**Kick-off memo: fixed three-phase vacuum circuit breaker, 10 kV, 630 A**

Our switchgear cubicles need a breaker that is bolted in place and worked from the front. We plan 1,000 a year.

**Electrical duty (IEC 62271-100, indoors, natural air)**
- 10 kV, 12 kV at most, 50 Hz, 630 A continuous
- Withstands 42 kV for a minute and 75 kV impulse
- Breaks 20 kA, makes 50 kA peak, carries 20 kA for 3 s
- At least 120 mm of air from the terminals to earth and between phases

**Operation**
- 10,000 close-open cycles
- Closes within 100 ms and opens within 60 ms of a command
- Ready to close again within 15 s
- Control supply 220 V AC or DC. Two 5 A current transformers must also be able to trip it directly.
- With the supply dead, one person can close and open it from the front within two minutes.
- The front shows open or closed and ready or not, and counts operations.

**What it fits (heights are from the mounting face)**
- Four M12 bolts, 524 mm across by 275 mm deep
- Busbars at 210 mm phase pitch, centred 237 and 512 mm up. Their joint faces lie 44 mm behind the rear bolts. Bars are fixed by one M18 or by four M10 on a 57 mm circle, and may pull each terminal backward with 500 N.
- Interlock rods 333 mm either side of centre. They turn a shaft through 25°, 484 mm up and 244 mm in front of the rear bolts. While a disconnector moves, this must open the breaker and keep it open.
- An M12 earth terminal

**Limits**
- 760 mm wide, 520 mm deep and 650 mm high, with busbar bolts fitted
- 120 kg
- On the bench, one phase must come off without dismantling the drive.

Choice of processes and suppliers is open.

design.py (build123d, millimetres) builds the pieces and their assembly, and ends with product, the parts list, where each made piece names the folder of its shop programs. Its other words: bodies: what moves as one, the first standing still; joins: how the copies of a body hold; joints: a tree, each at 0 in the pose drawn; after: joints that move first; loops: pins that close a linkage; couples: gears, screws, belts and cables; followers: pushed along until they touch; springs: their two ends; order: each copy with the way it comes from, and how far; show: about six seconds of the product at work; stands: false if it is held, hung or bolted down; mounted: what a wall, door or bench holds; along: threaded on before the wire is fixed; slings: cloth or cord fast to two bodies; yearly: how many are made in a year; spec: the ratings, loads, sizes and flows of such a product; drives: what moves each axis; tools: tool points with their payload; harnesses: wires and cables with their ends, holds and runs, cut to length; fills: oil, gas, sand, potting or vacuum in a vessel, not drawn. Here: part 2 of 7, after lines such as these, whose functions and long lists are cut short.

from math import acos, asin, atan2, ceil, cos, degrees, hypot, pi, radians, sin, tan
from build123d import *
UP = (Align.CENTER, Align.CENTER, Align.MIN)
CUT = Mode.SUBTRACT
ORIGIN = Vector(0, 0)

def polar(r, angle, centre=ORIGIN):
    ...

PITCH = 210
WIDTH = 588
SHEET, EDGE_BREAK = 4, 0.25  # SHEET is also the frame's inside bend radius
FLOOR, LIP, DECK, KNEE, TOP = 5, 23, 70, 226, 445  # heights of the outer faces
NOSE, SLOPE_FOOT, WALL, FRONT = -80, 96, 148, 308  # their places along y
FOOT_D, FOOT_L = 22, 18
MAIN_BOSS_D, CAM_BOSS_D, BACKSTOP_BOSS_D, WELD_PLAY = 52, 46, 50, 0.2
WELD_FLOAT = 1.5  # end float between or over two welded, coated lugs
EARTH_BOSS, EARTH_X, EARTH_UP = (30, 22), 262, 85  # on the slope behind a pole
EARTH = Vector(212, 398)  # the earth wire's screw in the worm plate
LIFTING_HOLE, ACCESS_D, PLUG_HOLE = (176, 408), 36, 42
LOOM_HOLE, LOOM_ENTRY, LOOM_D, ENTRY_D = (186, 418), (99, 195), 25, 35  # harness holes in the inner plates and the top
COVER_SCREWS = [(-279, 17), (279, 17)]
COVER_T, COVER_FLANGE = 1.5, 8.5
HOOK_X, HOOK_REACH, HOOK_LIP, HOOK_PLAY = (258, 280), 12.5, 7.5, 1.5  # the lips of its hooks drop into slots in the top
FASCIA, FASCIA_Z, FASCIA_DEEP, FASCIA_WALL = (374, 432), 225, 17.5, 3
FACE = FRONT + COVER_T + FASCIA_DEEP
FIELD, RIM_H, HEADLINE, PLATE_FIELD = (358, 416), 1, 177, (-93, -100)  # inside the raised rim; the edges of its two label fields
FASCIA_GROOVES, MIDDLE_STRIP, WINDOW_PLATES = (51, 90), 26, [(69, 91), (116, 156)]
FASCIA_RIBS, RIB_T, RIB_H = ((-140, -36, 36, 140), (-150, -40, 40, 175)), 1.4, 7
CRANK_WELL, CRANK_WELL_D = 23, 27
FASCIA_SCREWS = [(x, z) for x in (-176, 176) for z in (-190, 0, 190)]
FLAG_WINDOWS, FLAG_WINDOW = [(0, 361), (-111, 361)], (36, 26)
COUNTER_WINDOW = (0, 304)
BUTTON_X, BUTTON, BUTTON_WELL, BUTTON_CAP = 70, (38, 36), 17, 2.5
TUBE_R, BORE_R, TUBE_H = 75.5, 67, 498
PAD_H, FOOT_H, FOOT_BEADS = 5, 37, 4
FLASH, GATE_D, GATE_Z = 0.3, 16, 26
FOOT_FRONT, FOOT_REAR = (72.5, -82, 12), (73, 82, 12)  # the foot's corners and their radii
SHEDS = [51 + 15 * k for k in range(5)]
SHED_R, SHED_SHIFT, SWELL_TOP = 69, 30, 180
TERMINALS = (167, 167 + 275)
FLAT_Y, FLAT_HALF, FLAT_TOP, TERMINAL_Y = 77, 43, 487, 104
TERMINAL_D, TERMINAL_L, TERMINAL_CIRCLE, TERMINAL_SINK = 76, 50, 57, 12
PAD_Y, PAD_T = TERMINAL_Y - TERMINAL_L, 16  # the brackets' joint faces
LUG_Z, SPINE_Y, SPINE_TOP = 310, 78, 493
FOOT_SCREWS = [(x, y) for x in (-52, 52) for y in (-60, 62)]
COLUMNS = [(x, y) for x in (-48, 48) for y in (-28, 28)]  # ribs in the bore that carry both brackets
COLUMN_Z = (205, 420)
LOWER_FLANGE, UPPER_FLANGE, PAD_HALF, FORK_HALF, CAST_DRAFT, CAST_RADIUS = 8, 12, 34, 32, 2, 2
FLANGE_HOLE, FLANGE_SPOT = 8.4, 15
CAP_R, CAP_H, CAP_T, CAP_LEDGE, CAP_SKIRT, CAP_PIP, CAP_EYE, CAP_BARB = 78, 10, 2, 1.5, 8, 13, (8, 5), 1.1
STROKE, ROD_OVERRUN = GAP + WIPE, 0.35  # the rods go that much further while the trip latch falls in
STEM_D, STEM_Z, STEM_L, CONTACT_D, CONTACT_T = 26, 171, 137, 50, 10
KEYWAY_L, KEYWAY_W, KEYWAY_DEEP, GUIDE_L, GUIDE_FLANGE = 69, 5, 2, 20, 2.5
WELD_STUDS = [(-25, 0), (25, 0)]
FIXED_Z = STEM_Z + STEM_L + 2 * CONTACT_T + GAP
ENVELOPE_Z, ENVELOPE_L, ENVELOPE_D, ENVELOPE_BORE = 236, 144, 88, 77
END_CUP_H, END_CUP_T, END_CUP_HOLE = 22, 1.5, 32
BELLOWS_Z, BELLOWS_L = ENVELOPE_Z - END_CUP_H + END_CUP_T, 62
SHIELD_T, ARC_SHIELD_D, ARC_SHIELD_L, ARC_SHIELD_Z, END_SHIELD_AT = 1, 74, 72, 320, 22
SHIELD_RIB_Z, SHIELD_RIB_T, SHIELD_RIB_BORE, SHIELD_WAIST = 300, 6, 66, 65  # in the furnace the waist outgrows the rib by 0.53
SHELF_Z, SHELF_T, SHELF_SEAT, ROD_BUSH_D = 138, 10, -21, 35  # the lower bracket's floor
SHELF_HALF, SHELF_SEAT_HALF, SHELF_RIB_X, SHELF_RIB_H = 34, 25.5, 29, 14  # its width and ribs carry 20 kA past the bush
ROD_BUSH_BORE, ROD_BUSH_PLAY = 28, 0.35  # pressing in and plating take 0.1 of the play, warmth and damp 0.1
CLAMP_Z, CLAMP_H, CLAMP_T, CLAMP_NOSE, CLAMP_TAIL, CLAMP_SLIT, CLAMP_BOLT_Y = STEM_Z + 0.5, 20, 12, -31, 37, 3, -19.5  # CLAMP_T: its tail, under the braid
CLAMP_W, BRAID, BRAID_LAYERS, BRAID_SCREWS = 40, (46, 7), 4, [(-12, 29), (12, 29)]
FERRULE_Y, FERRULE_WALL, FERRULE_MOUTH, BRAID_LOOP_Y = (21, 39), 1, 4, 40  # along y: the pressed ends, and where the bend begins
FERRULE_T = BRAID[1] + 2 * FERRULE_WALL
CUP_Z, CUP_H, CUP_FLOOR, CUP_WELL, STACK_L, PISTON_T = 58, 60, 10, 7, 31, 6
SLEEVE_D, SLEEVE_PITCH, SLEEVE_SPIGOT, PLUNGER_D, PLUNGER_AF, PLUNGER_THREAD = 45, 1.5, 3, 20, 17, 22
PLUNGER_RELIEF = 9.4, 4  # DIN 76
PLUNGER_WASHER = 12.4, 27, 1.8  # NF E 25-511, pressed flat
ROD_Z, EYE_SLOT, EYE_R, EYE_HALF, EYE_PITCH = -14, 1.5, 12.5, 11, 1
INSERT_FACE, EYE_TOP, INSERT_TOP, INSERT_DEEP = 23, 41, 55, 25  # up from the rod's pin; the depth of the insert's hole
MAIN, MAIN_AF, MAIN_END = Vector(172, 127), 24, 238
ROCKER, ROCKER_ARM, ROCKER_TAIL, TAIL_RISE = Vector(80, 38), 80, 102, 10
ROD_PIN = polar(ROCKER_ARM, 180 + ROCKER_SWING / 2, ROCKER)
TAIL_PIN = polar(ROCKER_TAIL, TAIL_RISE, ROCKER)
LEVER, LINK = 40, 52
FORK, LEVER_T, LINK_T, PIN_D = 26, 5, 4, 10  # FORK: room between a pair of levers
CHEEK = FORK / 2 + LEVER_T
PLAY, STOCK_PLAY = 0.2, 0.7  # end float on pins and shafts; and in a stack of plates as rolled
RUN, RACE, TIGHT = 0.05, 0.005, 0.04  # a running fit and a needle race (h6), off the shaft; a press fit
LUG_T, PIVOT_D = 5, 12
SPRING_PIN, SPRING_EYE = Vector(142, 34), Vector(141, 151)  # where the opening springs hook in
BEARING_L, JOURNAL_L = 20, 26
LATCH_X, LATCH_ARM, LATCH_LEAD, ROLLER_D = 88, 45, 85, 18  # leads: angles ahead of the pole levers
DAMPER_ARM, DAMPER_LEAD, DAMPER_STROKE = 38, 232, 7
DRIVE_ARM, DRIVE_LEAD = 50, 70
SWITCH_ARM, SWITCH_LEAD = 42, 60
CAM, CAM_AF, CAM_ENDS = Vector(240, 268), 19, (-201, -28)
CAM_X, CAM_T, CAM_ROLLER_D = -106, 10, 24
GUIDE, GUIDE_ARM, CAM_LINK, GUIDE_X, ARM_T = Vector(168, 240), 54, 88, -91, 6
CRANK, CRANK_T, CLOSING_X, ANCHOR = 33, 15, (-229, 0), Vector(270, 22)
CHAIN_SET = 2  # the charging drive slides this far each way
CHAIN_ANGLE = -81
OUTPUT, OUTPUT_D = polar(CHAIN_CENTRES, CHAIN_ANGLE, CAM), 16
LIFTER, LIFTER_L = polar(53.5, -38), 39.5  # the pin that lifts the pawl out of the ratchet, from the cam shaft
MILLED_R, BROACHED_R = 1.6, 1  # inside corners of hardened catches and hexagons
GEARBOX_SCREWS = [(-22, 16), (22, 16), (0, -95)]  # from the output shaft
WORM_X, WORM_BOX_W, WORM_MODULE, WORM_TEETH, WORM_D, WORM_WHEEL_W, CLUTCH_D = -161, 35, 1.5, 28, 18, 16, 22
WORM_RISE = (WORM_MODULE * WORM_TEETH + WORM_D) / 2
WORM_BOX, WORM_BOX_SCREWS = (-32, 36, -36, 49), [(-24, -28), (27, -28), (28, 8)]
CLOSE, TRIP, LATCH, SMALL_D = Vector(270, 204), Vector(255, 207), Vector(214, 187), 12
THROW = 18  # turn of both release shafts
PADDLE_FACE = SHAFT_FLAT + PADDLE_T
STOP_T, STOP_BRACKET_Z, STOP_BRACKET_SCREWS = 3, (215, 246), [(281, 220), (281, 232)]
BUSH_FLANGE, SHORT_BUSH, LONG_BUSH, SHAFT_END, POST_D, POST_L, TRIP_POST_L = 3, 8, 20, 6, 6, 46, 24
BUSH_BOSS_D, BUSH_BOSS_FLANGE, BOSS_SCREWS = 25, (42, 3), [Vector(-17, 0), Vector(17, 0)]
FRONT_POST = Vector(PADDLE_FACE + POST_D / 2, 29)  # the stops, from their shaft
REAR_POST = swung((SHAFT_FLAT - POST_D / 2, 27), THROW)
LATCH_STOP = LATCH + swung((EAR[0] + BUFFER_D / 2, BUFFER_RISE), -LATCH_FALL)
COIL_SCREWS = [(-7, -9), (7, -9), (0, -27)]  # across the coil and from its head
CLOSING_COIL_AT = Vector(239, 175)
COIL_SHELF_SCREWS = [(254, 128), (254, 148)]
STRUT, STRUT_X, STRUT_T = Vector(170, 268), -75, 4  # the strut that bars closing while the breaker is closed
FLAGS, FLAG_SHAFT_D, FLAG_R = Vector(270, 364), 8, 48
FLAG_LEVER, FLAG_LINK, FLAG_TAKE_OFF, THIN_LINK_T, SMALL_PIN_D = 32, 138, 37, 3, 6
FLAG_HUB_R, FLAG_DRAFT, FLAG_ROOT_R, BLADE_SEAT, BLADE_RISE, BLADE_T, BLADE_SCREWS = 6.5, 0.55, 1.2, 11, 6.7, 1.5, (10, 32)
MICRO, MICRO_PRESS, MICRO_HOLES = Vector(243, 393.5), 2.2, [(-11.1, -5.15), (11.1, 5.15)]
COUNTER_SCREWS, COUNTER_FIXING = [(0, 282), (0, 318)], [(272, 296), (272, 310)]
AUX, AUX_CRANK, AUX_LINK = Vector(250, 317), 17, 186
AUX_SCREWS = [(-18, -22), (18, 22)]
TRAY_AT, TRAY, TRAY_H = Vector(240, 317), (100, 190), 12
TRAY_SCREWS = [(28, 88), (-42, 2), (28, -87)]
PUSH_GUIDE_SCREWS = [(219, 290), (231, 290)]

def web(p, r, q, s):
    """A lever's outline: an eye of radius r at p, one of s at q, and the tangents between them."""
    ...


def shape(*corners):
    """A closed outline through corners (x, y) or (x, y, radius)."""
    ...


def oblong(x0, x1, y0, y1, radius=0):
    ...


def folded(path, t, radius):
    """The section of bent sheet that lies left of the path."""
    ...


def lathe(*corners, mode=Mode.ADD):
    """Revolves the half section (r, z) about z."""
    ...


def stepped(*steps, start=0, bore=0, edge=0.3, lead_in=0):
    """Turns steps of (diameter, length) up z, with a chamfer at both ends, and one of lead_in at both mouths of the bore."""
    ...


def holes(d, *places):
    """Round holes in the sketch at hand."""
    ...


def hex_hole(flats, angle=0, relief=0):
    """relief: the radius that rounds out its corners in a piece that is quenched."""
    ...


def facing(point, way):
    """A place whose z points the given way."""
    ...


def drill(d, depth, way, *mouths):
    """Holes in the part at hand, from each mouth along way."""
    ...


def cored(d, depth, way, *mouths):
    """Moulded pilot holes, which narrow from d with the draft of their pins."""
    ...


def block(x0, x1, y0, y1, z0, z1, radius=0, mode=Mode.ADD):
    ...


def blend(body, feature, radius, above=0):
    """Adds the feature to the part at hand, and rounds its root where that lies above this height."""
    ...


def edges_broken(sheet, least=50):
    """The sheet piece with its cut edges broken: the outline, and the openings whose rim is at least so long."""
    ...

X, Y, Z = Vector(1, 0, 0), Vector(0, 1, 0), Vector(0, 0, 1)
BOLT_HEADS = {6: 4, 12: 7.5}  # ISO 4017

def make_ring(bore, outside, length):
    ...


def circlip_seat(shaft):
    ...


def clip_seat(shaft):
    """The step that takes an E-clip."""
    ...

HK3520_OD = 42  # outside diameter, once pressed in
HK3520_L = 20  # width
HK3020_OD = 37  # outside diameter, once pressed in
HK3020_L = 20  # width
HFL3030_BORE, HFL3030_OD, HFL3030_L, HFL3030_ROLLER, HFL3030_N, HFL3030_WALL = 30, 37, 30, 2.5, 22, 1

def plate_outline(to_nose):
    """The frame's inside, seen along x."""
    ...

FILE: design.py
def side_plate(*own_holes):
    with BuildPart() as plate:
        with BuildSketch():
            add(plate_outline(True))
            holes(ACCESS_D, LIFTING_HOLE, CAM)
            holes(PLUG_HOLE, MAIN)
            holes(17, ROCKER)
            holes(20, (0, ROD_PIN.Y + STROKE + 1))
            holes(5, (228, 68), (228, 370))
            for d, *places in own_holes:
                holes(d, *places)
        extrude(amount=SHEET)
    return plate.part


def spring_side_blank():
    return side_plate((5, (298, 409), (290, 409), (281, 390), (281, 382), (291, 347), (202, 390), (202, 382), (177, 347), (176, 255), (167, 255), (127, 88), (118, 88)))


def board_side_blank():
    return side_plate((4, *[TRAY_AT + Vector(p) for p in TRAY_SCREWS], (213, 434), (213, 426), (279, 434), (279, 426), (162, 302), (191, 190), (270, 214), (270, 164)), (12, (263, 152)))


def make_spring_side_plate():
    return edges_broken(spring_side_blank(), least=0)


def make_board_side_plate():
    return edges_broken(board_side_blank(), least=0)


def inner_plate(*own_holes, slots=()):
    """slots: screws of the charging drive, which slides along them to set the chain's slack."""
    with BuildPart() as plate:
        with BuildSketch():
            add(plate_outline(False))
            holes(MAIN_BOSS_D + WELD_PLAY, MAIN)
            holes(LOOM_D, LOOM_HOLE)
            for d, *places in own_holes:
                holes(d, *places)
            for screw in slots:
                with Locations(OUTPUT + Vector(screw)):
                    SlotCenterToCenter(2 * CHAIN_SET, 6.6, rotation=CHAIN_ANGLE, mode=CUT)
        extrude(amount=SHEET)
    return plate.part


FLAG_POST = FLAGS + Vector(-REAR_POST.X, REAR_POST.Y)
FLAG_REST = FLAGS + Vector(-18, BLADE_RISE - POST_D / 2)
CLOSING_COIL_SCREWS = [CLOSING_COIL_AT + Vector(along, side) for side, along in COIL_SCREWS]


def make_switch_plate():
    return inner_plate((BUSH_BOSS_D, TRIP, LATCH), (4, *[shaft + p for shaft in (TRIP, LATCH) for p in BOSS_SCREWS]),
                       (12, AUX), (4.5, *[AUX + Vector(p) for p in AUX_SCREWS]), (5.5, *COIL_SHELF_SCREWS))


def make_trip_plate():
    return inner_plate((SMALL_D + 6, TRIP, LATCH), (POST_D, TRIP + REAR_POST, LATCH + REAR_POST), (6.1, LATCH_STOP), (FLAG_SHAFT_D + 4, FLAGS),
                       (5.5, *COIL_SHELF_SCREWS), (4.5, *STOP_BRACKET_SCREWS), (4, *PUSH_GUIDE_SCREWS, *COUNTER_FIXING))


def make_motor_plate():
    return inner_plate((CAM_BOSS_D + WELD_PLAY, CAM), (SMALL_D + 6, CLOSE), (POST_D, CLOSE + FRONT_POST, CLOSE + REAR_POST, FLAG_POST), (FLAG_SHAFT_D, FLAGS), (8.1, GUIDE, STRUT),
                       (4.5, *CLOSING_COIL_SCREWS), slots=GEARBOX_SCREWS)


def make_worm_plate():
    return inner_plate((BACKSTOP_BOSS_D + WELD_PLAY, CAM), (BUSH_BOSS_D, CLOSE), (4, *[CLOSE + p for p in BOSS_SCREWS]), (POST_D, FLAG_REST, CAM + LIFTER), (5, EARTH), (6.1, FLAGS),
                       (3.4, *[MICRO + Vector(p) for p in MICRO_HOLES]), slots=WORM_BOX_SCREWS)


def make_bearing_boss(seat, length, outside):
    with BuildPart() as boss:
        stepped((outside, length), bore=seat - TIGHT, edge=1, lead_in=0.6)
    return boss.part


def make_main_boss():
    return make_bearing_boss(HK3520_OD, HK3520_L, MAIN_BOSS_D)


def make_cam_boss():
    return make_bearing_boss(HK3020_OD, HK3020_L, CAM_BOSS_D)


def make_backstop_boss():
    """Reaches into the drive disc, to house the clutch that keeps the springs from turning the shaft back"""
    return make_bearing_boss(HFL3030_OD, HFL3030_L, BACKSTOP_BOSS_D)


def make_bush_boss():
    """Holds a long bush over its whole length. It goes onto its shaft's end from outside, and its flange is screwed to the plate."""
    thick = BUSH_BOSS_FLANGE[1]
    with BuildPart() as boss:
        stepped(BUSH_BOSS_FLANGE, (BUSH_BOSS_D - RUN, LONG_BUSH - BUSH_FLANGE - thick), start=-thick, bore=SMALL_D + 2 * BUSH_FLANGE, lead_in=0.4)
        drill(4.5, thick, -Z, *BOSS_SCREWS)
    return boss.part


def make_earth_boss():
    with BuildPart() as boss:  # the frame's earth terminal: M12 in a bare face, IEC 62271-1
        stepped(EARTH_BOSS, bore=12, edge=1, lead_in=0.4)
    return boss.part


def make_foot():
    with BuildPart() as foot:  # tapped M12 for the cubicle's bolts
        stepped((FOOT_D + 2, FLOOR), (FOOT_D - 2 - WELD_PLAY, FOOT_L - FLOOR), bore=12, edge=1, lead_in=0.4)
    return foot.part


def make_side_boss():
    with BuildPart() as boss:  # tapped M8 for a cubicle's bracket
        lathe((4, 0), (9, 0), (9, 6, 1), (5, 6), (4, 5))
    return boss.part


def make_rocker_lug():
    with BuildPart() as lug:  # stands between floor and deck
        with BuildSketch():
            add(oblong(-24, 13, FLOOR + SHEET - ROCKER.Y, DECK - SHEET - ROCKER.Y))
            holes(PIVOT_D, ORIGIN)
        extrude(amount=LUG_T)
    return lug.part


def make_anchor_lug():
    sole = FLOOR + SHEET - ANCHOR.Y
    with BuildPart() as lug:  # a pair stands on the floor, behind each notch of the lip
        with BuildSketch():
            add(both_sides((18, sole), (7, 10, 8)))
            holes(PIN_D, ORIGIN)
        extrude(amount=SHEET)
    return lug.part


# ================================================================ cover (built lying on its back: x as seen by the operator, y up, z toward the operator)
def on_panel(x, z):
    return -x, z - FASCIA_Z


def cover_hook(top, end):
    """Lies on the frame's top; its lip stops short of the side plate."""
    with BuildPart() as hook:
        section = folded([(top - HOOK_LIP, -HOOK_REACH), (top, -HOOK_REACH), (top, COVER_T), (top - 6, COVER_T)], COVER_T, COVER_T)
        extrude(Plane.YZ.offset(HOOK_X[0]) * section, end - HOOK_X[0], dir=X)
        block(HOOK_X[1], end, top - HOOK_LIP, top, -HOOK_REACH, -COVER_FLANGE, mode=CUT)
    return hook.part


def folded_cover():
    half, top = WIDTH / 2, TOP + COVER_T - FASCIA_Z
    with BuildPart() as cover:
        with BuildSketch():
            add(shape((0, FLOOR - FASCIA_Z), (half, FLOOR - FASCIA_Z, 2), (half, -200, 2), (half - 4, -200), (half - 4, top - 4), (HOOK_X[0] - 4, top - 4), (HOOK_X[0] - 4, top - COVER_T), (0, top - COVER_T)))
            mirror(about=Plane.YZ)
            add(oblong(-165, 165, -165, 186, 6), mode=CUT)  # behind the fascia
            holes(34, on_panel(WORM_X, OUTPUT.Y + WORM_RISE))
            holes(7, *[on_panel(*p) for p in COVER_SCREWS])
            holes(4, *FASCIA_SCREWS)
        extrude(amount=COVER_T)
        flange = extrude(Plane.XZ.offset(192) * folded([(half, -COVER_FLANGE), (half, COVER_T), (half - 6, COVER_T)], COVER_T, COVER_T), 387, dir=Y)
        hook = add(cover_hook(top, half - 4))
        mirror([flange, hook], about=Plane.YZ)
    return cover.part


def make_cover():
    return edges_broken(folded_cover())


def make_fascia():
    inside, (half, top) = FASCIA_DEEP - FASCIA_WALL, (size / 2 for size in FIELD)
    buttons, crank = [(x, 0) for x in (-BUTTON_X, BUTTON_X)], on_panel(WORM_X, OUTPUT.Y + WORM_RISE)
    with BuildPart() as fascia:
        with BuildSketch():
            RectangleRounded(*FASCIA, 5)
        extrude(amount=FASCIA_DEEP + RIM_H, taper=2)
        fillet(fascia.edges().group_by(Axis.Z)[-1], 3.5)
        with BuildSketch(Plane.XY.offset(FASCIA_DEEP + RIM_H)):
            RectangleRounded(FIELD[0] + 2 * RIM_H, FIELD[1] + 2 * RIM_H, 1.5)
        extrude(amount=-RIM_H, taper=30, mode=CUT)
        with BuildSketch():
            RectangleRounded(FASCIA[0] - 2 * FASCIA_WALL, FASCIA[1] - 2 * FASCIA_WALL, 2.5)
        extrude(amount=inside + RIM_H, taper=2, mode=CUT)
        fillet(fascia.edges(Select.LAST).group_by(Axis.Z)[-1], 0.8)
        with BuildSketch(Plane.XY.offset(inside + RIM_H)):  # the wall follows the sunk field
            RectangleRounded(FIELD[0] + 2 * FASCIA_WALL, FIELD[1] + 2 * FASCIA_WALL, 3)
        extrude(amount=-RIM_H, taper=30)
        with BuildSketch(Plane.XY.offset(inside)):  # stiffening ribs
            with Locations(*[(x, 0) for x in FASCIA_RIBS[0]]):
                Rectangle(RIB_T, FASCIA[1] - 2 * FASCIA_WALL)
        extrude(amount=-RIB_H, taper=1)
        with BuildSketch(Plane.XY.offset(inside)):
            with Locations(*[(0, y) for y in FASCIA_RIBS[1]]):
                Rectangle(FASCIA[0] - 2 * FASCIA_WALL, RIB_T)
        extrude(amount=-RIB_H, taper=1)
        with BuildSketch(Plane.XY.offset(inside)):  # screw bosses
            with Locations(*FASCIA_SCREWS):
                Circle(3.8)
        extrude(amount=-inside, taper=1)
        cored(2.8, inside, Z, *FASCIA_SCREWS)
        with BuildSketch(Plane.XY.offset(inside)):  # wells of the buttons
            with Locations(*buttons):
                RectangleRounded(BUTTON[0] + 5, BUTTON[1] + 5, 3)
        extrude(amount=FASCIA_WALL - BUTTON_WELL - BUTTON_CAP, taper=1)
        for wall, mode in ((2, Mode.ADD), (0, CUT)):  # this well leads the hand crank to the worm, and keeps fingers from the chain
            with BuildSketch(Plane.XY.offset(FASCIA_DEEP)):
                with Locations(crank):
                    Circle(CRANK_WELL_D / 2 + wall)
            extrude(amount=-CRANK_WELL, taper=3, mode=mode)
        with BuildSketch(Plane.XY.offset(FASCIA_DEEP)):
            with Locations(*buttons):
                RectangleRounded(BUTTON[0] + 1, BUTTON[1] + 1, 1.5)
            with Locations(*[on_panel(*p) for p in FLAG_WINDOWS]):
                RectangleRounded(*FLAG_WINDOW, 1)
            with Locations(on_panel(*COUNTER_WINDOW)):
                RectangleRounded(22, 10, 1)
        extrude(amount=-BUTTON_WELL, taper=1, mode=CUT)
        drill(8.2, 8, Z, *[(x, y, -5) for x, y in buttons])
        with BuildSketch(Plane.XY.offset(FASCIA_DEEP)):  # sunk fields for the labels, fine grooves, and a sunk strip round the window plates
            add([oblong(-half, half, HEADLINE, top, 1), oblong(-half, PLATE_FIELD[0], -top, PLATE_FIELD[1], 1), oblong(-MIDDLE_STRIP, MIDDLE_STRIP, -top, HEADLINE)])
            add([oblong(side * x - 0.8, side * x + 0.8, -top, HEADLINE) for x in FASCIA_GROOVES for side in (-1, 1)])
            add([oblong(2 - MIDDLE_STRIP, MIDDLE_STRIP - 2, *span, 1) for span in WINDOW_PLATES], mode=CUT)
        extrude(amount=-0.5, mode=CUT)
    return fascia.part


def make_pane():
    with BuildPart() as pane:
        with BuildSketch():
            RectangleRounded(FLAG_WINDOW[0] + 10, FLAG_WINDOW[1] + 10, 2)
        extrude(amount=1)
    return pane.part


BUTTON_SKIRT = 9.5
BUTTON_TRAVEL = BUTTON_WELL - BUTTON_SKIRT


def make_button():
    """Its face lies on z = 0, its skirt and boss above."""
    with BuildPart() as button:
        with BuildSketch():
            RectangleRounded(*BUTTON, 1.5)
        extrude(amount=BUTTON_SKIRT, taper=-0.6)
        with BuildSketch(Plane.XY.offset(BUTTON_CAP)):
            RectangleRounded(BUTTON[0] - 4, BUTTON[1] - 4, 1)
        extrude(amount=BUTTON_SKIRT, taper=-0.6, mode=CUT)
        fillet(button.edges().group_by(Axis.Z)[1], 0.8)
        lathe((2, 0), (6, 0), (6, BUTTON_CAP), (4.1, BUTTON_CAP, 0.8), (4, BUTTON_SKIRT - 0.5), (2, BUTTON_SKIRT - 0.5))
    return button.part


def button_stem(shaft, face):
    """Reaches from the button to just short of a face that lies so far before the shaft: the full push gives the full throw."""
    pushed = (face + 4 - (FASCIA_Z - shaft.Y) * sin(radians(THROW))) / cos(radians(THROW)) - 4
    length = round(FACE - BUTTON_CAP - BUTTON_TRAVEL - shaft.X - pushed - 0.1, 1)
    seat = BUTTON_SKIRT - 0.5 - BUTTON_CAP
    groove, wide = clip_seat(8)
    with BuildPart() as stem:
        stepped((4 + 2 * TIGHT, seat - 0.5), (8, BUTTON_WELL - seat), (groove, wide), (8, length - BUTTON_WELL - wide), start=0.5)
        lathe((0, length), (4, length, 3.95), (4, length - 5), (5, length - 5), (5, length + 1), (0, length + 1), mode=CUT)
    return stem.part


def make_trip_stem():
    return button_stem(TRIP, PADDLE_FACE + BOLT_HEADS[6])


def make_close_stem():
    return button_stem(CLOSE, PADDLE_FACE)


# ================================================================ poles
SMALL_INSERT, LARGE_INSERT = (8, 13, 25), (10, 16, 28)  # thread, outside, length


def insert_outside(d, outside, length):
    r = outside / 2
    with BuildPart() as insert:  # the waist keys it into the resin
        lathe((0, 0), (r, 0), (r, 8), (r - 0.8, 9), (r - 0.8, 12), (r, 13), (r, length, 3), (0, length))
    return insert.part


def make_insert(d, outside, length):
    with BuildPart() as insert:
        add(insert_outside(d, outside, length))
        drill(d, length - 4, Z, ORIGIN)
    return insert.part


def make_small_insert():
    return make_insert(*SMALL_INSERT)


def make_large_insert():
    return make_insert(*LARGE_INSERT)


SMALL_INSERTS = [facing((x, y, z), way) for z, way in zip(COLUMN_Z, (Z, -Z)) for x, y in COLUMNS]
LARGE_INSERTS = [*[facing((x, y, 0), Z) for x, y in FOOT_SCREWS], facing((0, WALL, LUG_Z), -Y)]


def both_sides(*corners):
    """An outline that is symmetric about x = 0, from its right half."""
    return shape(*corners, *[(-c[0], *c[1:]) for c in corners[::-1]])


def foot_groove():
    """Runs round the front of the foot between two beads, and out toward the mould's parting."""
    with BuildPart() as groove:
        with BuildLine() as path:
            FilletPolyline((-TUBE_R - 4, 0), (-FOOT_FRONT[0], FOOT_FRONT[1]), FOOT_FRONT[:2], (TUBE_R + 4, 0), radius=FOOT_FRONT[2])
        across_path = Plane(origin=path.wire() @ 0, x_dir=Z, z_dir=path.wire() % 0)
        sweep(across_path * shape((0, -2.8, 1.2), (2, -0.3, 3), (3.6, 0.05), (3.6, 1), (-3.6, 1), (-3.6, 0.05), (-2, -0.3, 3)), path.wire())
    return groove.part


def pole_shed():
    with BuildPart() as shed:
        revolve(Plane.YZ * shape((0, -5.5), (SHED_R - 26, -5.5), (SHED_R, -2, 2), (SHED_R, 2, 2), (SHED_R - 26, 5.5), (0, 5.5)), Axis.Z)
    return shed.part


def pole_swell():
    """The thicker wall round the lower terminal."""
    with BuildPart() as swell:
        with BuildSketch(Plane.XY.offset(SHEDS[-1])) as outline:
            with BuildLine():
                flank = ThreePointArc((38, -76), (60, -50), (70, -25))
                Polyline(flank @ 1, Y * (flank @ 1).Y, Y * (flank @ 0).Y, flank @ 0)
            make_face()
            mirror(about=Plane.YZ)
            fillet(outline.vertices().group_by(Axis.Y)[0], 9)
        extrude(amount=SWELL_TOP - SHEDS[-1])
        fillet(swell.edges().group_by(Axis.Z)[-1], 6)
    return swell.part


def pole_flat():
    with BuildPart() as flat:
        extrude(Plane.XZ.offset(FLAT_Y) * both_sides((FLAT_HALF, SHEDS[-2]), (FLAT_HALF, FLAT_TOP, 8)), 24, dir=Y, taper=-2)
        fillet(flat.edges().group_by(Axis.Y)[0].filter_by(lambda edge: edge.center().Z > SHEDS[-1]), 2.5)
        split(bisect_by=Plane.XY.offset(SHEDS[-1]))
    return flat.part


def pole_boss():
    high = TERMINAL_Y - FLAT_Y - 1
    with BuildPart() as boss:
        lathe((0, -24), (44, -24), (44, 1, 1.2), (41.5, 1, 1.2), (40.8, high, 1), (0, high))
    return boss.part


def cap_pip():
    """A barb on the tube's side: a ramp for the cap's tab, and a square ledge under it."""
    half, tip = (CAP_EYE[1] - PLAY) / 2, TUBE_R + CAP_BARB
    with BuildPart() as pip:
        extrude(Plane.XZ * shape((TUBE_R - 1, -half), (tip, -half), (tip, 1 - half), (TUBE_R - 0.2, half), (TUBE_R - 1, half)), CAP_EYE[0] / 2 - 1, both=True)
    return pip.part


def pole_spine():
    """The flat toward the box, and the lug that is screwed to the back wall."""
    with BuildPart() as spine:
        extrude(Plane.YZ * shape((60, PAD_H + 1), (SPINE_Y, PAD_H + 1), (SPINE_Y, LUG_Z - 16, 8), (WALL, LUG_Z - 16, 4), (WALL, LUG_Z + 14, 4), (SPINE_Y, LUG_Z + 55, 40),
                                 (SPINE_Y, SPINE_TOP, 3), (60, SPINE_TOP)), 25, both=True)
        extrude(both_sides((21.5, 59), (17, WALL + 1)), TUBE_H, dir=Z, mode=Mode.INTERSECT)
        flanks = spine.faces().sort_by(Axis.X)
        fillet([edge for flank in (flanks[0], flanks[-1]) for edge in flank.edges() if edge.center().Y > 61 and edge.center().Z > FOOT_H], 2)
    return spine.part

def make_pole_tube():
    waist = sum(COLUMN_Z) / 2
    with BuildPart() as tube:
        # the tube flares into its foot, which is plain toward the box, beaded toward the terminals, and stands on four pads
        revolve(Plane.YZ * shape((0, PAD_H), (120, PAD_H), (120, FOOT_H), (TUBE_R, FOOT_H, 5), (TUBE_R, TUBE_H), (0, TUBE_H)), Axis.Z)
        extrude(both_sides(FOOT_FRONT, (TUBE_R + 0.8, 0, 80), FOOT_REAR), TUBE_H, dir=Z, mode=Mode.INTERSECT)
        walls = [face for face in tube.faces() if PAD_H + 1 < face.center().Z < FOOT_H - 1]
        fillet([edge for wall in walls for edge in wall.edges() if edge.center().Z > FOOT_H - 1], 3.5)
        fillet(tube.edges().group_by(Axis.Z)[0], 3)
        with Locations(*[(0, 0, PAD_H + k * (FOOT_H - PAD_H) / FOOT_BEADS) for k in range(1, FOOT_BEADS)]):
            add(foot_groove(), mode=CUT)
        for side in (-1, 1):
            block(side * 39, side * 69, -78.5, -46, 0, PAD_H + 1, 9)
            block(side * 39, side * 69, 45, 75, 0, PAD_H + 1, 9)
        for z in SHEDS[:-1]:
            blend(tube, Pos(0, -SHED_SHIFT, z) * pole_shed(), 2.5)
        blend(tube, pole_swell(), 5, SHEDS[-1] + 1)
        blend(tube, pole_flat(), 2.5, SHEDS[-1] + 1)
        blend(tube, Pos(0, -SHED_SHIFT, SHEDS[-1]) * pole_shed(), 2)
        blend(tube, pole_spine(), 2, FOOT_H - 1)
        with Locations(*[facing((0, -FLAT_Y, z), -Y) for z in TERMINALS]):
            add(pole_boss())
        with Locations((0, 0, TUBE_H - CAP_PIP)), PolarLocations(0, 2):
            add(cap_pip())
        with BuildSketch(Plane.XZ):  # the mould's parting leaves a seam up both sides, and its gate a round scar on the foot
            add(both_sides((TUBE_R + 0.8 + FLASH, PAD_H + 3), (TUBE_R + 0.8 + FLASH, FOOT_H - 3), (TUBE_R + FLASH, FOOT_H + 3), (TUBE_R + FLASH, TUBE_H - CAP_TAB - 1)))
        extrude(amount=FLASH, both=True)
        with Locations(facing((-BORE_R, 0, GATE_Z), -X)):
            Cylinder(GATE_D / 2, TUBE_R + 1 + FLASH - BORE_R, align=UP)
        # the bore, cored from both ends
        lathe((0, 0), (BORE_R + 1.5, 0), (BORE_R + 1, 2 * PAD_H), (BORE_R - 1, waist), (BORE_R + 1, TUBE_H), (0, TUBE_H), mode=CUT)
        with BuildSketch(Plane.XY.offset(COLUMN_Z[0])):
            for column in COLUMNS:
                add(web(column, 10, Vector(column) * 1.3, 14))
            Circle(BORE_R + 3, mode=Mode.INTERSECT)
        extrude(amount=COLUMN_Z[1] - COLUMN_Z[0])
        drill(TERMINAL_D + 1, TERMINAL_L + 2, Y, *[(0, -TERMINAL_Y, z) for z in TERMINALS])
        with Locations(*SMALL_INSERTS):
            add(insert_outside(*SMALL_INSERT), mode=CUT)
        with Locations(*LARGE_INSERTS):
            add(insert_outside(*LARGE_INSERT), mode=CUT)
    return tube.part


CAP_TAB = CAP_SKIRT + 12
CAP_INSIDE = [(73.4, CAP_H - CAP_T, 0.6), (73.5, 0), (TUBE_R + 0.1, 0), (TUBE_R + 0.35, -CAP_TAB)]


def make_pole_cap():
    """Its ledge lies on the tube's rim, at z = 0. Warm air leaves by the slots under the lid."""
    lid = CAP_H - CAP_T
    sill, lintel = CAP_LEDGE + 0.3, lid - 0.3
    with BuildPart() as cap:
        lathe((CAP_R + 0.1, -CAP_TAB), (CAP_R - 0.2, CAP_LEDGE), (75, sill), (75, lintel), (CAP_R, lid), (CAP_R, CAP_H, 1), (0, CAP_H), (0, lid), *CAP_INSIDE)
        with BuildSketch(Plane.XY.offset(sill)):
            for y0, y1 in ((-63, -8), (4, 63)):
                add(oblong(36, 76, y0, y1))
                add(oblong(-76, -36, y0, y1))
        extrude(amount=lintel - sill, mode=CUT)
        for side in (-1, 1):  # leaves two tabs that snap over the pips
            corners = (9.5, -CAP_TAB), (80, -CAP_TAB), (80, -CAP_SKIRT), (12, -CAP_SKIRT), (11.8, -0.5), (10, -0.5)
            extrude(Plane.YZ * shape(*[(side * y, z) for y, z in corners]), CAP_R + 1, both=True, mode=CUT)
        with Locations((0, 0, -CAP_PIP)):
            Box(2 * CAP_R + 2, *CAP_EYE, mode=CUT)
        extrude(Plane.XZ * both_sides((23, -CAP_SKIRT), (22.5, -3)), -CAP_R - 1, mode=CUT)  # over the spine
    return cap.part


TERMINAL_SCREWS = [polar(TERMINAL_CIRCLE / 2, a) for a in (45, 225)]


def make_terminal():
    """The busbar face lies on z = 0: one M18 and four M10."""
    with BuildPart() as terminal:
        stepped((TERMINAL_D, TERMINAL_L), start=-TERMINAL_L, edge=1)
        drill(18, 37, -Z, ORIGIN)
        drill(10, 20, -Z, *[polar(TERMINAL_CIRCLE / 2, 90 * k) for k in range(4)])
        with Locations(*TERMINAL_SCREWS):
            CounterBoreHole(4.5, 7.25, TERMINAL_SINK)
    return terminal.part


def bracket_flange():
    """The outline of both brackets where they lie on the columns."""
    with BuildSketch(mode=Mode.PRIVATE) as flange:
        Circle(BORE_R - 1.3)
        add(oblong(-BORE_R, BORE_R, -PAD_Y - 3, 42), mode=Mode.INTERSECT)
    return flange.sketch


UPPER_CENTRE, UPPER_H = TERMINALS[1] - COLUMN_Z[1], 56
LOWER_CENTRE, LOWER_H = TERMINALS[0] - SHELF_Z, COLUMN_Z[0] - SHELF_Z
CAST_STOCK = 1  # on the faces that are milled
PAD_BACK = PAD_T - PAD_Y + CAST_STOCK
FORK_OPENING = oblong(-FORK_HALF - 5, FORK_HALF + 5, PAD_T - PAD_Y - 1, 70, 4)


def upper_casting():
    """Parted at the flange's underside."""
    parting = Plane.XY.offset(-CAST_STOCK)
    pad = parting * both_sides((PAD_HALF, -PAD_Y - 3, 5), (PAD_HALF, PAD_BACK))
    with BuildPart() as casting:
        extrude(parting * bracket_flange(), UPPER_FLANGE + 2 * CAST_STOCK, taper=CAST_DRAFT)
        extrude(pad, UPPER_H + CAST_STOCK, taper=CAST_DRAFT)
        extrude(pad, -9, taper=CAST_DRAFT)
        fillet([casting.edges().sort_by_distance((0, PAD_BACK, z))[0] for z in (0, UPPER_FLANGE)], CAST_RADIUS)
        for x in (-32, -19, 19, 32):  # cooling fins
            extrude(Plane.XY.offset(UPPER_FLANGE) * oblong(x - 3.3, x + 3.3, -28, 37, 3), 34, taper=CAST_DRAFT)
        deck = casting.faces().filter_by(Plane.XY).filter_by_position(Axis.Z, UPPER_FLANGE, UPPER_FLANGE + 2)[0]
        fillet([edge for root in deck.inner_wires() for edge in root.edges()], 1.5)
    return casting.part


def lower_casting():
    """The shelf lies under the flange's fork, so that the die draws along z."""
    top = Plane.XY.offset(LOWER_H + CAST_STOCK)
    with BuildPart() as casting:
        extrude(top * bracket_flange(), -LOWER_FLANGE - 2 * CAST_STOCK, taper=CAST_DRAFT)
        extrude(top * oblong(-PAD_HALF, PAD_HALF, -PAD_Y - 3.5, -20, 5), SHELF_T - LOWER_H, taper=CAST_DRAFT)
        extrude(top * FORK_OPENING, SHELF_T - LOWER_H, taper=CAST_DRAFT, mode=CUT)
        extrude(casting.faces().sort_by(Axis.Z)[0], SHELF_T + 2 * CAST_STOCK, taper=CAST_DRAFT)
        extrude(Plane.XY.offset(SHELF_T + CAST_STOCK) * both_sides((28, 4 - PAD_Y), (26, 38, 6)), -SHELF_T - 2 * CAST_STOCK, taper=CAST_DRAFT)
        fillet(casting.edges().sort_by_distance((0, PAD_BACK, SHELF_T))[0], CAST_RADIUS)
        # beside the bush the shelf is as wide as the fork lets it be, and ribbed; the ribs end short of the braid's screws
        extrude(Plane.XY.offset(SHELF_T + CAST_STOCK) * oblong(-SHELF_HALF, SHELF_HALF, -27, 40, 6), -SHELF_T - 2 * CAST_STOCK, taper=CAST_DRAFT)
        for x in (-SHELF_RIB_X, SHELF_RIB_X):
            extrude(Plane.XY.offset(SHELF_T) * oblong(x - 3, x + 3, -22, 20, 2.5), SHELF_RIB_H, taper=CAST_DRAFT)
    return casting.part


def pad_face(centre):
    """Mills and taps the face that the terminal is screwed to."""
    block(-BORE_R, BORE_R, -BORE_R, -PAD_Y, -20, 80, mode=CUT)
    drill(8, PAD_T + 2, Y, *[(p.X, -PAD_Y, centre + p.Y) for p in TERMINAL_SCREWS])


def make_upper_bracket():
    """Hangs the interrupter from the columns and sheds its heat."""
    with BuildPart() as bracket:
        add(upper_casting())
        pad_face(UPPER_CENTRE)
        block(-BORE_R, BORE_R, PAD_T - PAD_Y - 2, BORE_R, -20, 0, mode=CUT)
        for side in (-1, 1):
            block(side * (PAD_HALF - 2), side * BORE_R, -BORE_R, 0, -20, 0, mode=CUT)
        for d, spot_face, places in ((13, 25, [(0, 0)]), (FLANGE_HOLE, FLANGE_SPOT, COLUMNS)):
            with Locations(*[(x, y, UPPER_FLANGE + CAST_STOCK) for x, y in places]):
                CounterBoreHole(d / 2, spot_face / 2, CAST_STOCK)
    return bracket.part


def make_lower_bracket():
    """A shelf that guides the rod, the terminal's pad, and a forked flange under the columns."""
    with BuildPart() as bracket:
        add(lower_casting())
        pad_face(LOWER_CENTRE)
        block(-BORE_R, BORE_R, -BORE_R, BORE_R, 0, LOWER_H, mode=Mode.INTERSECT)
        block(-SHELF_SEAT_HALF, SHELF_SEAT_HALF, SHELF_SEAT, BORE_R, SHELF_T, SHELF_T + CAST_STOCK, mode=CUT)  # seat of the bush and the braid
        with Locations(*[facing((x, y, LOWER_H - LOWER_FLANGE - CAST_STOCK), -Z) for x, y in COLUMNS]):
            CounterBoreHole(FLANGE_HOLE / 2, FLANGE_SPOT / 2, CAST_STOCK)
        drill(ROD_BUSH_D, SHELF_T, Z, ORIGIN)
        drill(6, SHELF_T, Z, *BRAID_SCREWS)
    return bracket.part


def make_rod_bush():
    seat = ROD_BUSH_D + 2 * TIGHT
    with BuildPart() as bush:  # acetal, which hardly swells; its flange lies under the shelf, its circlip on top
        stepped((40, 2), (seat, SHELF_T), circlip_seat(ROD_BUSH_D), (seat, 3), start=-2, bore=ROD_BUSH_BORE)
    return bush.part


def clamp_block():
    with BuildPart() as blank:
        block(-CLAMP_W / 2, CLAMP_W / 2, CLAMP_NOSE, CLAMP_TAIL, 0, CLAMP_H, 2)
        drill(STEM_D + RUN, CLAMP_H, Z, ORIGIN)
    return blank.part


def make_stem_clamp():
    """A bolt across the slit draws it shut round the stem. A vice then holds its flat sides while the plunger is tightened, so that no torque reaches key or bellows."""
    half = CLAMP_W / 2
    with BuildPart() as clamp:
        add(clamp_block())
        block(-half, half, FERRULE_Y[0] - 1, CLAMP_TAIL, CLAMP_T, CLAMP_H, mode=CUT)
        block(-CLAMP_SLIT / 2, CLAMP_SLIT / 2, CLAMP_NOSE, 0, 0, CLAMP_H, mode=CUT)
        drill(8.5, CLAMP_W, X, (-half, CLAMP_BOLT_Y, CLAMP_H / 2))
        drill(6, CLAMP_T, Z, *BRAID_SCREWS)
    return clamp.part


FERRULE_Z = (SHELF_Z + SHELF_T, CLAMP_Z + CLAMP_T)


def make_braid():
    """Four bands of flat copper braid, 60 mm2 each, that lie loose on each other in a limp loop and follow the stem."""
    (wide, t), rise = BRAID, FERRULE_Z[1] - FERRULE_Z[0]
    middle, mouth, step = (0, (rise + FERRULE_T) / 2), FERRULE_Y[1], (t + PLAY) / BRAID_LAYERS
    with BuildPart() as braid:
        with BuildSketch(Plane.YZ):
            with Locations(middle):
                for outside in [rise + t - 2 * k * step for k in range(BRAID_LAYERS)]:
                    SlotCenterToCenter(2 * BRAID_LOOP_Y, outside)
                    SlotCenterToCenter(2 * BRAID_LOOP_Y, outside - 2 * (step - PLAY), mode=CUT)
            add(oblong(mouth, BORE_R, 0, rise + FERRULE_T), mode=Mode.INTERSECT)
            add([oblong(mouth - FERRULE_MOUTH, mouth, z + FERRULE_WALL, z + FERRULE_WALL + t) for z in (0, rise)])
        extrude(amount=wide / 2, both=True)
    return braid.part


def make_braid_ferrule():
    """A silvered copper tube, pressed solid with the braid's end and drilled."""
    (wide, t), (tip, mouth) = BRAID, FERRULE_Y
    with BuildPart() as ferrule:
        extrude(Plane.XZ.offset(-tip) * oblong(-wide / 2 - FERRULE_WALL, wide / 2 + FERRULE_WALL, 0, FERRULE_T, FERRULE_WALL), mouth - tip, dir=Y)
        block(-wide / 2, wide / 2, mouth - FERRULE_MOUTH, mouth, FERRULE_WALL, FERRULE_WALL + t, mode=CUT)
        drill(6.6, FERRULE_T, Z, *BRAID_SCREWS)
    return ferrule.part


# ---------------------------------------------------------------- vacuum interrupter
def make_envelope():
    """The flanks of its rib are flat, so that the arc shield slides on them as it grows."""
    r, bore, rib = ENVELOPE_D / 2, ENVELOPE_BORE / 2, SHIELD_RIB_BORE / 2
    low, top = (SHIELD_RIB_Z - ENVELOPE_Z + side * SHIELD_RIB_T / 2 for side in (-1, 1))
    with BuildPart() as envelope:
        lathe((bore, 0), (r, 0, 0.5), (r, ENVELOPE_L, 0.5), (bore, ENVELOPE_L), (bore, top, 1.5), (rib, top, 0.8), (rib, low, 0.8), (bore, low, 1.5))
    return envelope.part


def spun(path, t, radius):
    with BuildPart() as shell:
        revolve(Plane.XZ * folded(path, t, radius), Axis.Z)
    return shell.part


# outside (r, z), thickness and inner radius
END_CUP = [(END_CUP_HOLE / 2, 0), (42, 0), (42, END_CUP_H)], END_CUP_T, 5
END_SHIELD = [(STEM_D / 2 + 0.04, 0), (26.5, 0), (26.5, 16)], SHIELD_T, 3
SHIELD_SEAT = SHIELD_RIB_Z + SHIELD_RIB_T / 2 - ARC_SHIELD_Z + ARC_SHIELD_L / 2
SHIELD_BODY = [(SHIELD_WAIST / 2, SHIELD_SEAT), (ARC_SHIELD_D / 2, SHIELD_SEAT), (ARC_SHIELD_D / 2, ARC_SHIELD_L - 9), (ARC_SHIELD_D / 2 - 4, ARC_SHIELD_L)]
SHIELD_BEAD = [(d / 2, SHIELD_SEAT - SHIELD_RIB_T - down) for d, down in ((SHIELD_WAIST, 8), (ARC_SHIELD_D, 3.5), (ARC_SHIELD_D, 0), (SHIELD_WAIST, 0))]
SHIELD_DRAW = 6  # rolling the bead shortens the skirt so much
ARC_SHIELD, ARC_SHIELD_BLANK = (([(29, z), (SHIELD_WAIST / 2, z), *bead, *SHIELD_BODY], SHIELD_T, 1) for z, bead in ((0, SHIELD_BEAD), (-SHIELD_DRAW, [])))


def make_end_cup():
    return spun(*END_CUP)


def make_end_shield():
    return spun(*END_SHIELD)


def make_arc_shield():
    """Its shoulder stands on the envelope's rib, and a bead is rolled out under the rib once it is in place."""
    return spun(*ARC_SHIELD)


def make_moving_stem():
    collar = BELLOWS_Z + BELLOWS_L + SHIELD_T - STEM_Z
    with BuildPart() as stem:
        stepped((STEM_D, collar), (STEM_D + 7, STEM_L - collar), (15.9, 3))
        drill(12, 26, Z, ORIGIN)
        with BuildSketch(Plane.YZ.offset(STEM_D / 2 - KEYWAY_DEEP)):  # the guide's key runs here, so that the bellows is never twisted
            SlotOverall(2 * KEYWAY_L, KEYWAY_W, rotation=90)
        extrude(amount=KEYWAY_DEEP, mode=CUT)
    return stem.part


def make_fixed_stem():
    cup = ENVELOPE_Z + ENVELOPE_L + END_CUP_H - FIXED_Z
    with BuildPart() as stem:
        stepped((15.9, 3), (STEM_D, END_SHIELD_AT), (END_CUP_HOLE - 0.08, cup - END_SHIELD_AT), (40, COLUMN_Z[1] - FIXED_Z - cup), start=-3)
        drill(12, 36, -Z, (0, 0, COLUMN_Z[1] - FIXED_Z))
    return stem.part


def spiral_contact(hand):
    with BuildPart() as contact:  # four spiral slots drive the arc round the rim
        lathe((0, 3), (8, 3), (8, 0), (CONTACT_D / 2, 0, 2), (CONTACT_D / 2, CONTACT_T - 1, 2), (17, CONTACT_T), (8, CONTACT_T), (7, CONTACT_T - 1), (0, CONTACT_T - 1))
        with BuildSketch():
            for k in range(4):
                SlotArc(Edge.make_three_point_arc(polar(12, 90 * k), polar(20, 90 * k + hand * 30), polar(27, 90 * k + hand * 41)), 2.5)
        extrude(amount=CONTACT_T, mode=CUT)
    return contact.part


def make_contact():
    return spiral_contact(1)


def make_fixed_contact():
    """The moving one's mirror image: face to face, their petals lie over each other."""
    return spiral_contact(-1)


def make_bellows():
    return make_ring(34, 44, BELLOWS_L)


def make_stem_guide():
    """Centred in the end cup, and bolted to its two weld studs."""
    bore, seat = STEM_D / 2 + 0.1, (END_CUP_HOLE - PLAY) / 2
    sole = Plane.XY.offset(-GUIDE_FLANGE)
    with BuildPart() as guide:
        with BuildSketch(sole):
            add([web(ORIGIN, 19, stud, 6.5) for stud in WELD_STUDS])
            holes(4.4, *WELD_STUDS)
        extrude(amount=GUIDE_FLANGE, taper=1)
        cored(6, 1.1, -Z, *WELD_STUDS)
        lathe((0, 0), (seat, 0), (seat - 0.6, GUIDE_L), (0, GUIDE_L))
        lathe((0, -GUIDE_FLANGE), (bore, -GUIDE_FLANGE), (bore + 0.25, GUIDE_L), (0, GUIDE_L), mode=CUT)
        extrude(sole * oblong(bore - KEYWAY_DEEP + 0.2, bore + 1, 0.15 - KEYWAY_W / 2, KEYWAY_W / 2 - 0.15), GUIDE_L + GUIDE_FLANGE, taper=0.6)
        extrude(shape((bore + 0.3, 0, 1.2), (seat + 1, -3.5), (seat + 1, 3.5)), GUIDE_L, taper=-0.6, mode=CUT)  # cored out behind the key
    return guide.part


def make_getter():
    return make_ring(36, 42, 0.5)


# ---------------------------------------------------------------- insulating rod with its contact spring
def rod_insert_outside():
    with BuildPart() as insert:
        lathe((0, INSERT_FACE), (EYE_R - 0.5, INSERT_FACE), (EYE_R, INSERT_FACE + 0.5), (EYE_R, 32), (EYE_R - 3, 35), (EYE_R - 3, 41), (EYE_R, 44), (EYE_R, INSERT_TOP, 6), (0, INSERT_TOP))
    return insert.part


def make_rod_insert():
    with BuildPart() as insert:
        add(rod_insert_outside())
        drill(12, INSERT_DEEP, Z, Z * INSERT_FACE)
    return insert.part


def eye_shank():
    with BuildPart() as shank:
        stepped((2 * EYE_R, 2 * EYE_HALF), (12, EYE_TOP - EYE_HALF), start=-EYE_HALF, edge=0.8)
    return shank.part


def make_rod_eye():
    """Its M12 x 1 shank sets the pole's wipe by 0.5 a half turn, 3 each way, and a nut locks it."""
    with BuildPart() as eye:
        add(eye_shank())
        with BuildSketch(Plane.YZ):  # a short slot takes up the rocker's arc
            SlotCenterToCenter(EYE_SLOT, PIN_D)
        extrude(amount=FORK, both=True, mode=CUT)
    return eye.part


def cup_outside():
    with BuildPart() as cup:
        lathe((0, 0), (25, 0, 6), (25, 20), (23.5, 22), (23.5, 28), (25, 30), (25, CUP_H), (0, CUP_H))
    return cup.part


SLEEVE_AT = CUP_FLOOR + STACK_L + PISTON_T  # from the cup's underside
SLEEVE_THREAD = CUP_H - SLEEVE_AT - SLEEVE_SPIGOT


def make_spring_cup():
    with BuildPart() as cup:
        add(cup_outside())
        drill(SLEEVE_D, SLEEVE_THREAD + 0.5, -Z, (0, 0, CUP_H))
        drill(SLEEVE_D - 1.6, CUP_H - SLEEVE_AT, -Z, (0, 0, CUP_H))  # the guide sleeve is screwed down on this shoulder
        drill(40.4, CUP_H - CUP_FLOOR, -Z, (0, 0, CUP_H))
        drill(PLUNGER_D, CUP_H - CUP_FLOOR + CUP_WELL, -Z, (0, 0, CUP_H))
    return cup.part


def make_insulating_rod():
    top = CUP_Z + CUP_H - ROD_Z
    corners = [(0, 0), (20, 0, 3)]
    for z, below, above in ((26, 20, 20), (44, 20, 20), (62, 20, 32), (82, 32, 32), (102, 32, 32)):
        corners += [(below, z - 4, 2), (42, z - 1.7, 1.6), (42, z + 1.7, 1.6), (above, z + 4, 2)]
    with BuildPart() as rod:
        lathe(*corners, (32, top, 3), (0, top))
        with Locations((0, 0, ROD_PIN.Y - DECK - ROD_Z)):
            add(rod_insert_outside(), mode=CUT)
        with Locations((0, 0, CUP_Z - ROD_Z)):
            add(cup_outside(), mode=CUT)
    return rod.part


def make_contact_spring():
    """Fourteen discs DIN 2093 B 40, face to face: 1,550 N when the contacts touch, 2,200 N closed."""
    discs, t = 14, 1.5
    step = STACK_L / discs
    with BuildPart() as stack:
        for k in range(discs):
            low, high = (20, 10.2) if k % 2 == 0 else (10.2, 20)
            land = 0.4 if low < high else -0.4
            lathe((low, k * step), (low + land, k * step), (high, (k + 1) * step - t), (high, (k + 1) * step), (high - land, (k + 1) * step), (low, k * step + t))
    return stack.part


PLUNGER_NECK = STEM_Z - PLUNGER_WASHER[2] - CUP_Z - SLEEVE_AT


def make_rod_plunger():
    """z = 0 is the top of its piston, which has 6.5 of travel. Its flats slide in the guide sleeve, so that turning the rod tightens it in the stem."""
    d, spigot = PLUNGER_D - 2 * RUN, STACK_L + 0.5
    with BuildPart() as plunger:
        stepped((d, spigot), (40.2, PISTON_T), (d, PLUNGER_NECK), PLUNGER_RELIEF, (12, PLUNGER_THREAD - PLUNGER_RELIEF[1]), start=-spigot - PISTON_T)
        for side in (-1, 1):
            block(side * PLUNGER_AF / 2, side * d, -d, d, 0, PLUNGER_NECK, mode=CUT)
    return plunger.part


def sleeve_blank():
    with BuildPart() as blank:
        stepped((SLEEVE_D - 2, SLEEVE_SPIGOT), (SLEEVE_D, SLEEVE_THREAD), (ROD_BUSH_BORE - ROD_BUSH_PLAY, 35), bore=PLUNGER_AF)
    return blank.part


def make_guide_sleeve():
    """Seated in the cup with thread locker, it fixes the contact spring's preload."""
    with BuildPart() as sleeve:
        add(sleeve_blank())
        with BuildSketch():
            Circle(PLUNGER_D / 2)
            Rectangle(PLUNGER_AF + 2 * RUN, PLUNGER_D, mode=Mode.INTERSECT)
        extrude(amount=CUP_H, mode=CUT)
        drill(4, 5, -Z, *[(x, 0, CUP_H - SLEEVE_AT) for x in (-17.5, 17.5)])  # for a pin spanner
    return sleeve.part


# ================================================================ main shaft and linkage
def lead_ins(flats, z0, z1, length):
    """Tapers both ends of the hexagon at hand by 30 degrees, so that it finds its way through levers and journals."""
    corner = flats / 2 / cos(radians(30)) + 0.1
    end = corner - length * tan(radians(30))
    lathe((0, z0), (end, z0), (corner, z0 + length), (corner, z1 - length), (end, z1), (0, z1), mode=Mode.INTERSECT)


def make_main_shaft():
    with BuildPart() as shaft:  # hexagon bar, M20 x 1.5 at both ends
        with BuildSketch():
            RegularPolygon(MAIN_AF / 2, 6, major_radius=False)
        extrude(amount=MAIN_END - 3, both=True)
        lead_ins(MAIN_AF, 3 - MAIN_END, MAIN_END - 3, 5)
        stepped((20, 2 * MAIN_END + 22), start=-MAIN_END - 11, edge=1)
    return shaft.part


def make_sleeve(bore, outside, length):
    with BuildPart() as sleeve:
        stepped((outside, length), bore=bore)
    return sleeve.part


def make_main_spacer():
    return make_sleeve(28, 34, FORK)


def make_long_spacer():
    return make_sleeve(28, 34, 60)


def make_end_spacer():
    return make_sleeve(28, 34, MAIN_END - PITCH - CHEEK)


def journal(d, flats, length=JOURNAL_L):
    with BuildPart() as ring:
        stepped((d, length), edge=0.6)
        with BuildSketch():
            Circle(d)
            hex_hole(flats, relief=BROACHED_R)
        extrude(amount=length, mode=Mode.INTERSECT)
    return ring.part


def make_main_journal():
    return journal(35, MAIN_AF)


def main_lever(t, *arms):
    """Arms of (length, lead, pin) on a hub that fits the main shaft."""
    with BuildPart() as lever:
        with BuildSketch():
            for length, lead, pin in arms:
                add(web(ORIGIN, 21, polar(length, lead), pin / 2 + 5))
            for length, lead, pin in arms:
                holes(pin, polar(length, lead))
            hex_hole(MAIN_AF)
        extrude(amount=t)
    return lever.part


def make_pole_lever():
    return main_lever(LEVER_T, (LEVER, 0, PIN_D))


def make_switch_lever():
    return main_lever(LEVER_T, (LEVER, 0, PIN_D), (SWITCH_ARM, SWITCH_LEAD, SMALL_PIN_D))


def make_latch_arm():
    return main_lever(LEVER_T, (LATCH_ARM, LATCH_LEAD, PIN_D), (DAMPER_ARM, DAMPER_LEAD, PIN_D))


def make_drive_arm():
    return main_lever(CAM_T, (DRIVE_ARM, DRIVE_LEAD, PIN_D))


def link(length, t, *more_holes):
    with BuildPart() as bar:
        with BuildSketch():
            add(web(ORIGIN, PIN_D, (length, 0), PIN_D))
            holes(PIN_D, ORIGIN, (length, 0))
            for d, at in more_holes:
                holes(d, (at, 0))
        extrude(amount=t)
    return bar.part


def make_pole_link():
    return link(LINK, LINK_T)


def make_cam_link():
    return link(CAM_LINK, LINK_T)


def make_guide_arm():
    return link(GUIDE_ARM, ARM_T, (SMALL_PIN_D, FLAG_TAKE_OFF))


def thin_link(length):
    with BuildPart() as bar:
        with BuildSketch():
            add(oblong(0, length, -3.5, 3.5))
            with Locations(ORIGIN, (length, 0)):
                Circle(SMALL_PIN_D)
            holes(SMALL_PIN_D, ORIGIN, (length, 0))
        extrude(amount=THIN_LINK_T)
    return bar.part


def make_flag_link():
    return thin_link(FLAG_LINK)


def make_switch_link():
    return thin_link(AUX_LINK)


def make_rocker_plate():
    rod, tail, spring = ROD_PIN - ROCKER, TAIL_PIN - ROCKER, SPRING_PIN - ROCKER
    with BuildPart() as plate:
        with BuildSketch():
            add([web(ORIGIN, 19, rod, 11), web(ORIGIN, 19, tail, 11), web(ORIGIN, 19, spring, 10), web(spring, 10, tail, 11)])
            holes(PIN_D, rod, tail, spring)
            holes(18, ORIGIN)
        extrude(amount=LEVER_T)
    return plate.part


HUB_END = CHEEK + 4
LUG_AT = HUB_END + WELD_FLOAT / 2


def make_rocker_hub():
    with BuildPart() as hub:  # bronze, pressed into both plates
        stepped((18.04, HUB_END - FORK / 2), (24, FORK), (18.04, HUB_END - FORK / 2), start=-HUB_END, bore=PIVOT_D)
    return hub.part


def pin(d, grip, *tail, play=RUN):
    """A headed pin with a groove for an E-clip; the grip runs up from z = 0. tail: further steps beyond the clip."""
    with BuildPart() as headed:
        stepped((d + 4, 2), (d - play, grip), clip_seat(d), (d - play, 1.5), *tail, start=-2)
    return headed.part


FORK_GRIP, PIVOT_GRIP = 2 * CHEEK + STOCK_PLAY, 2 * (LUG_AT + LUG_T) + WELD_FLOAT
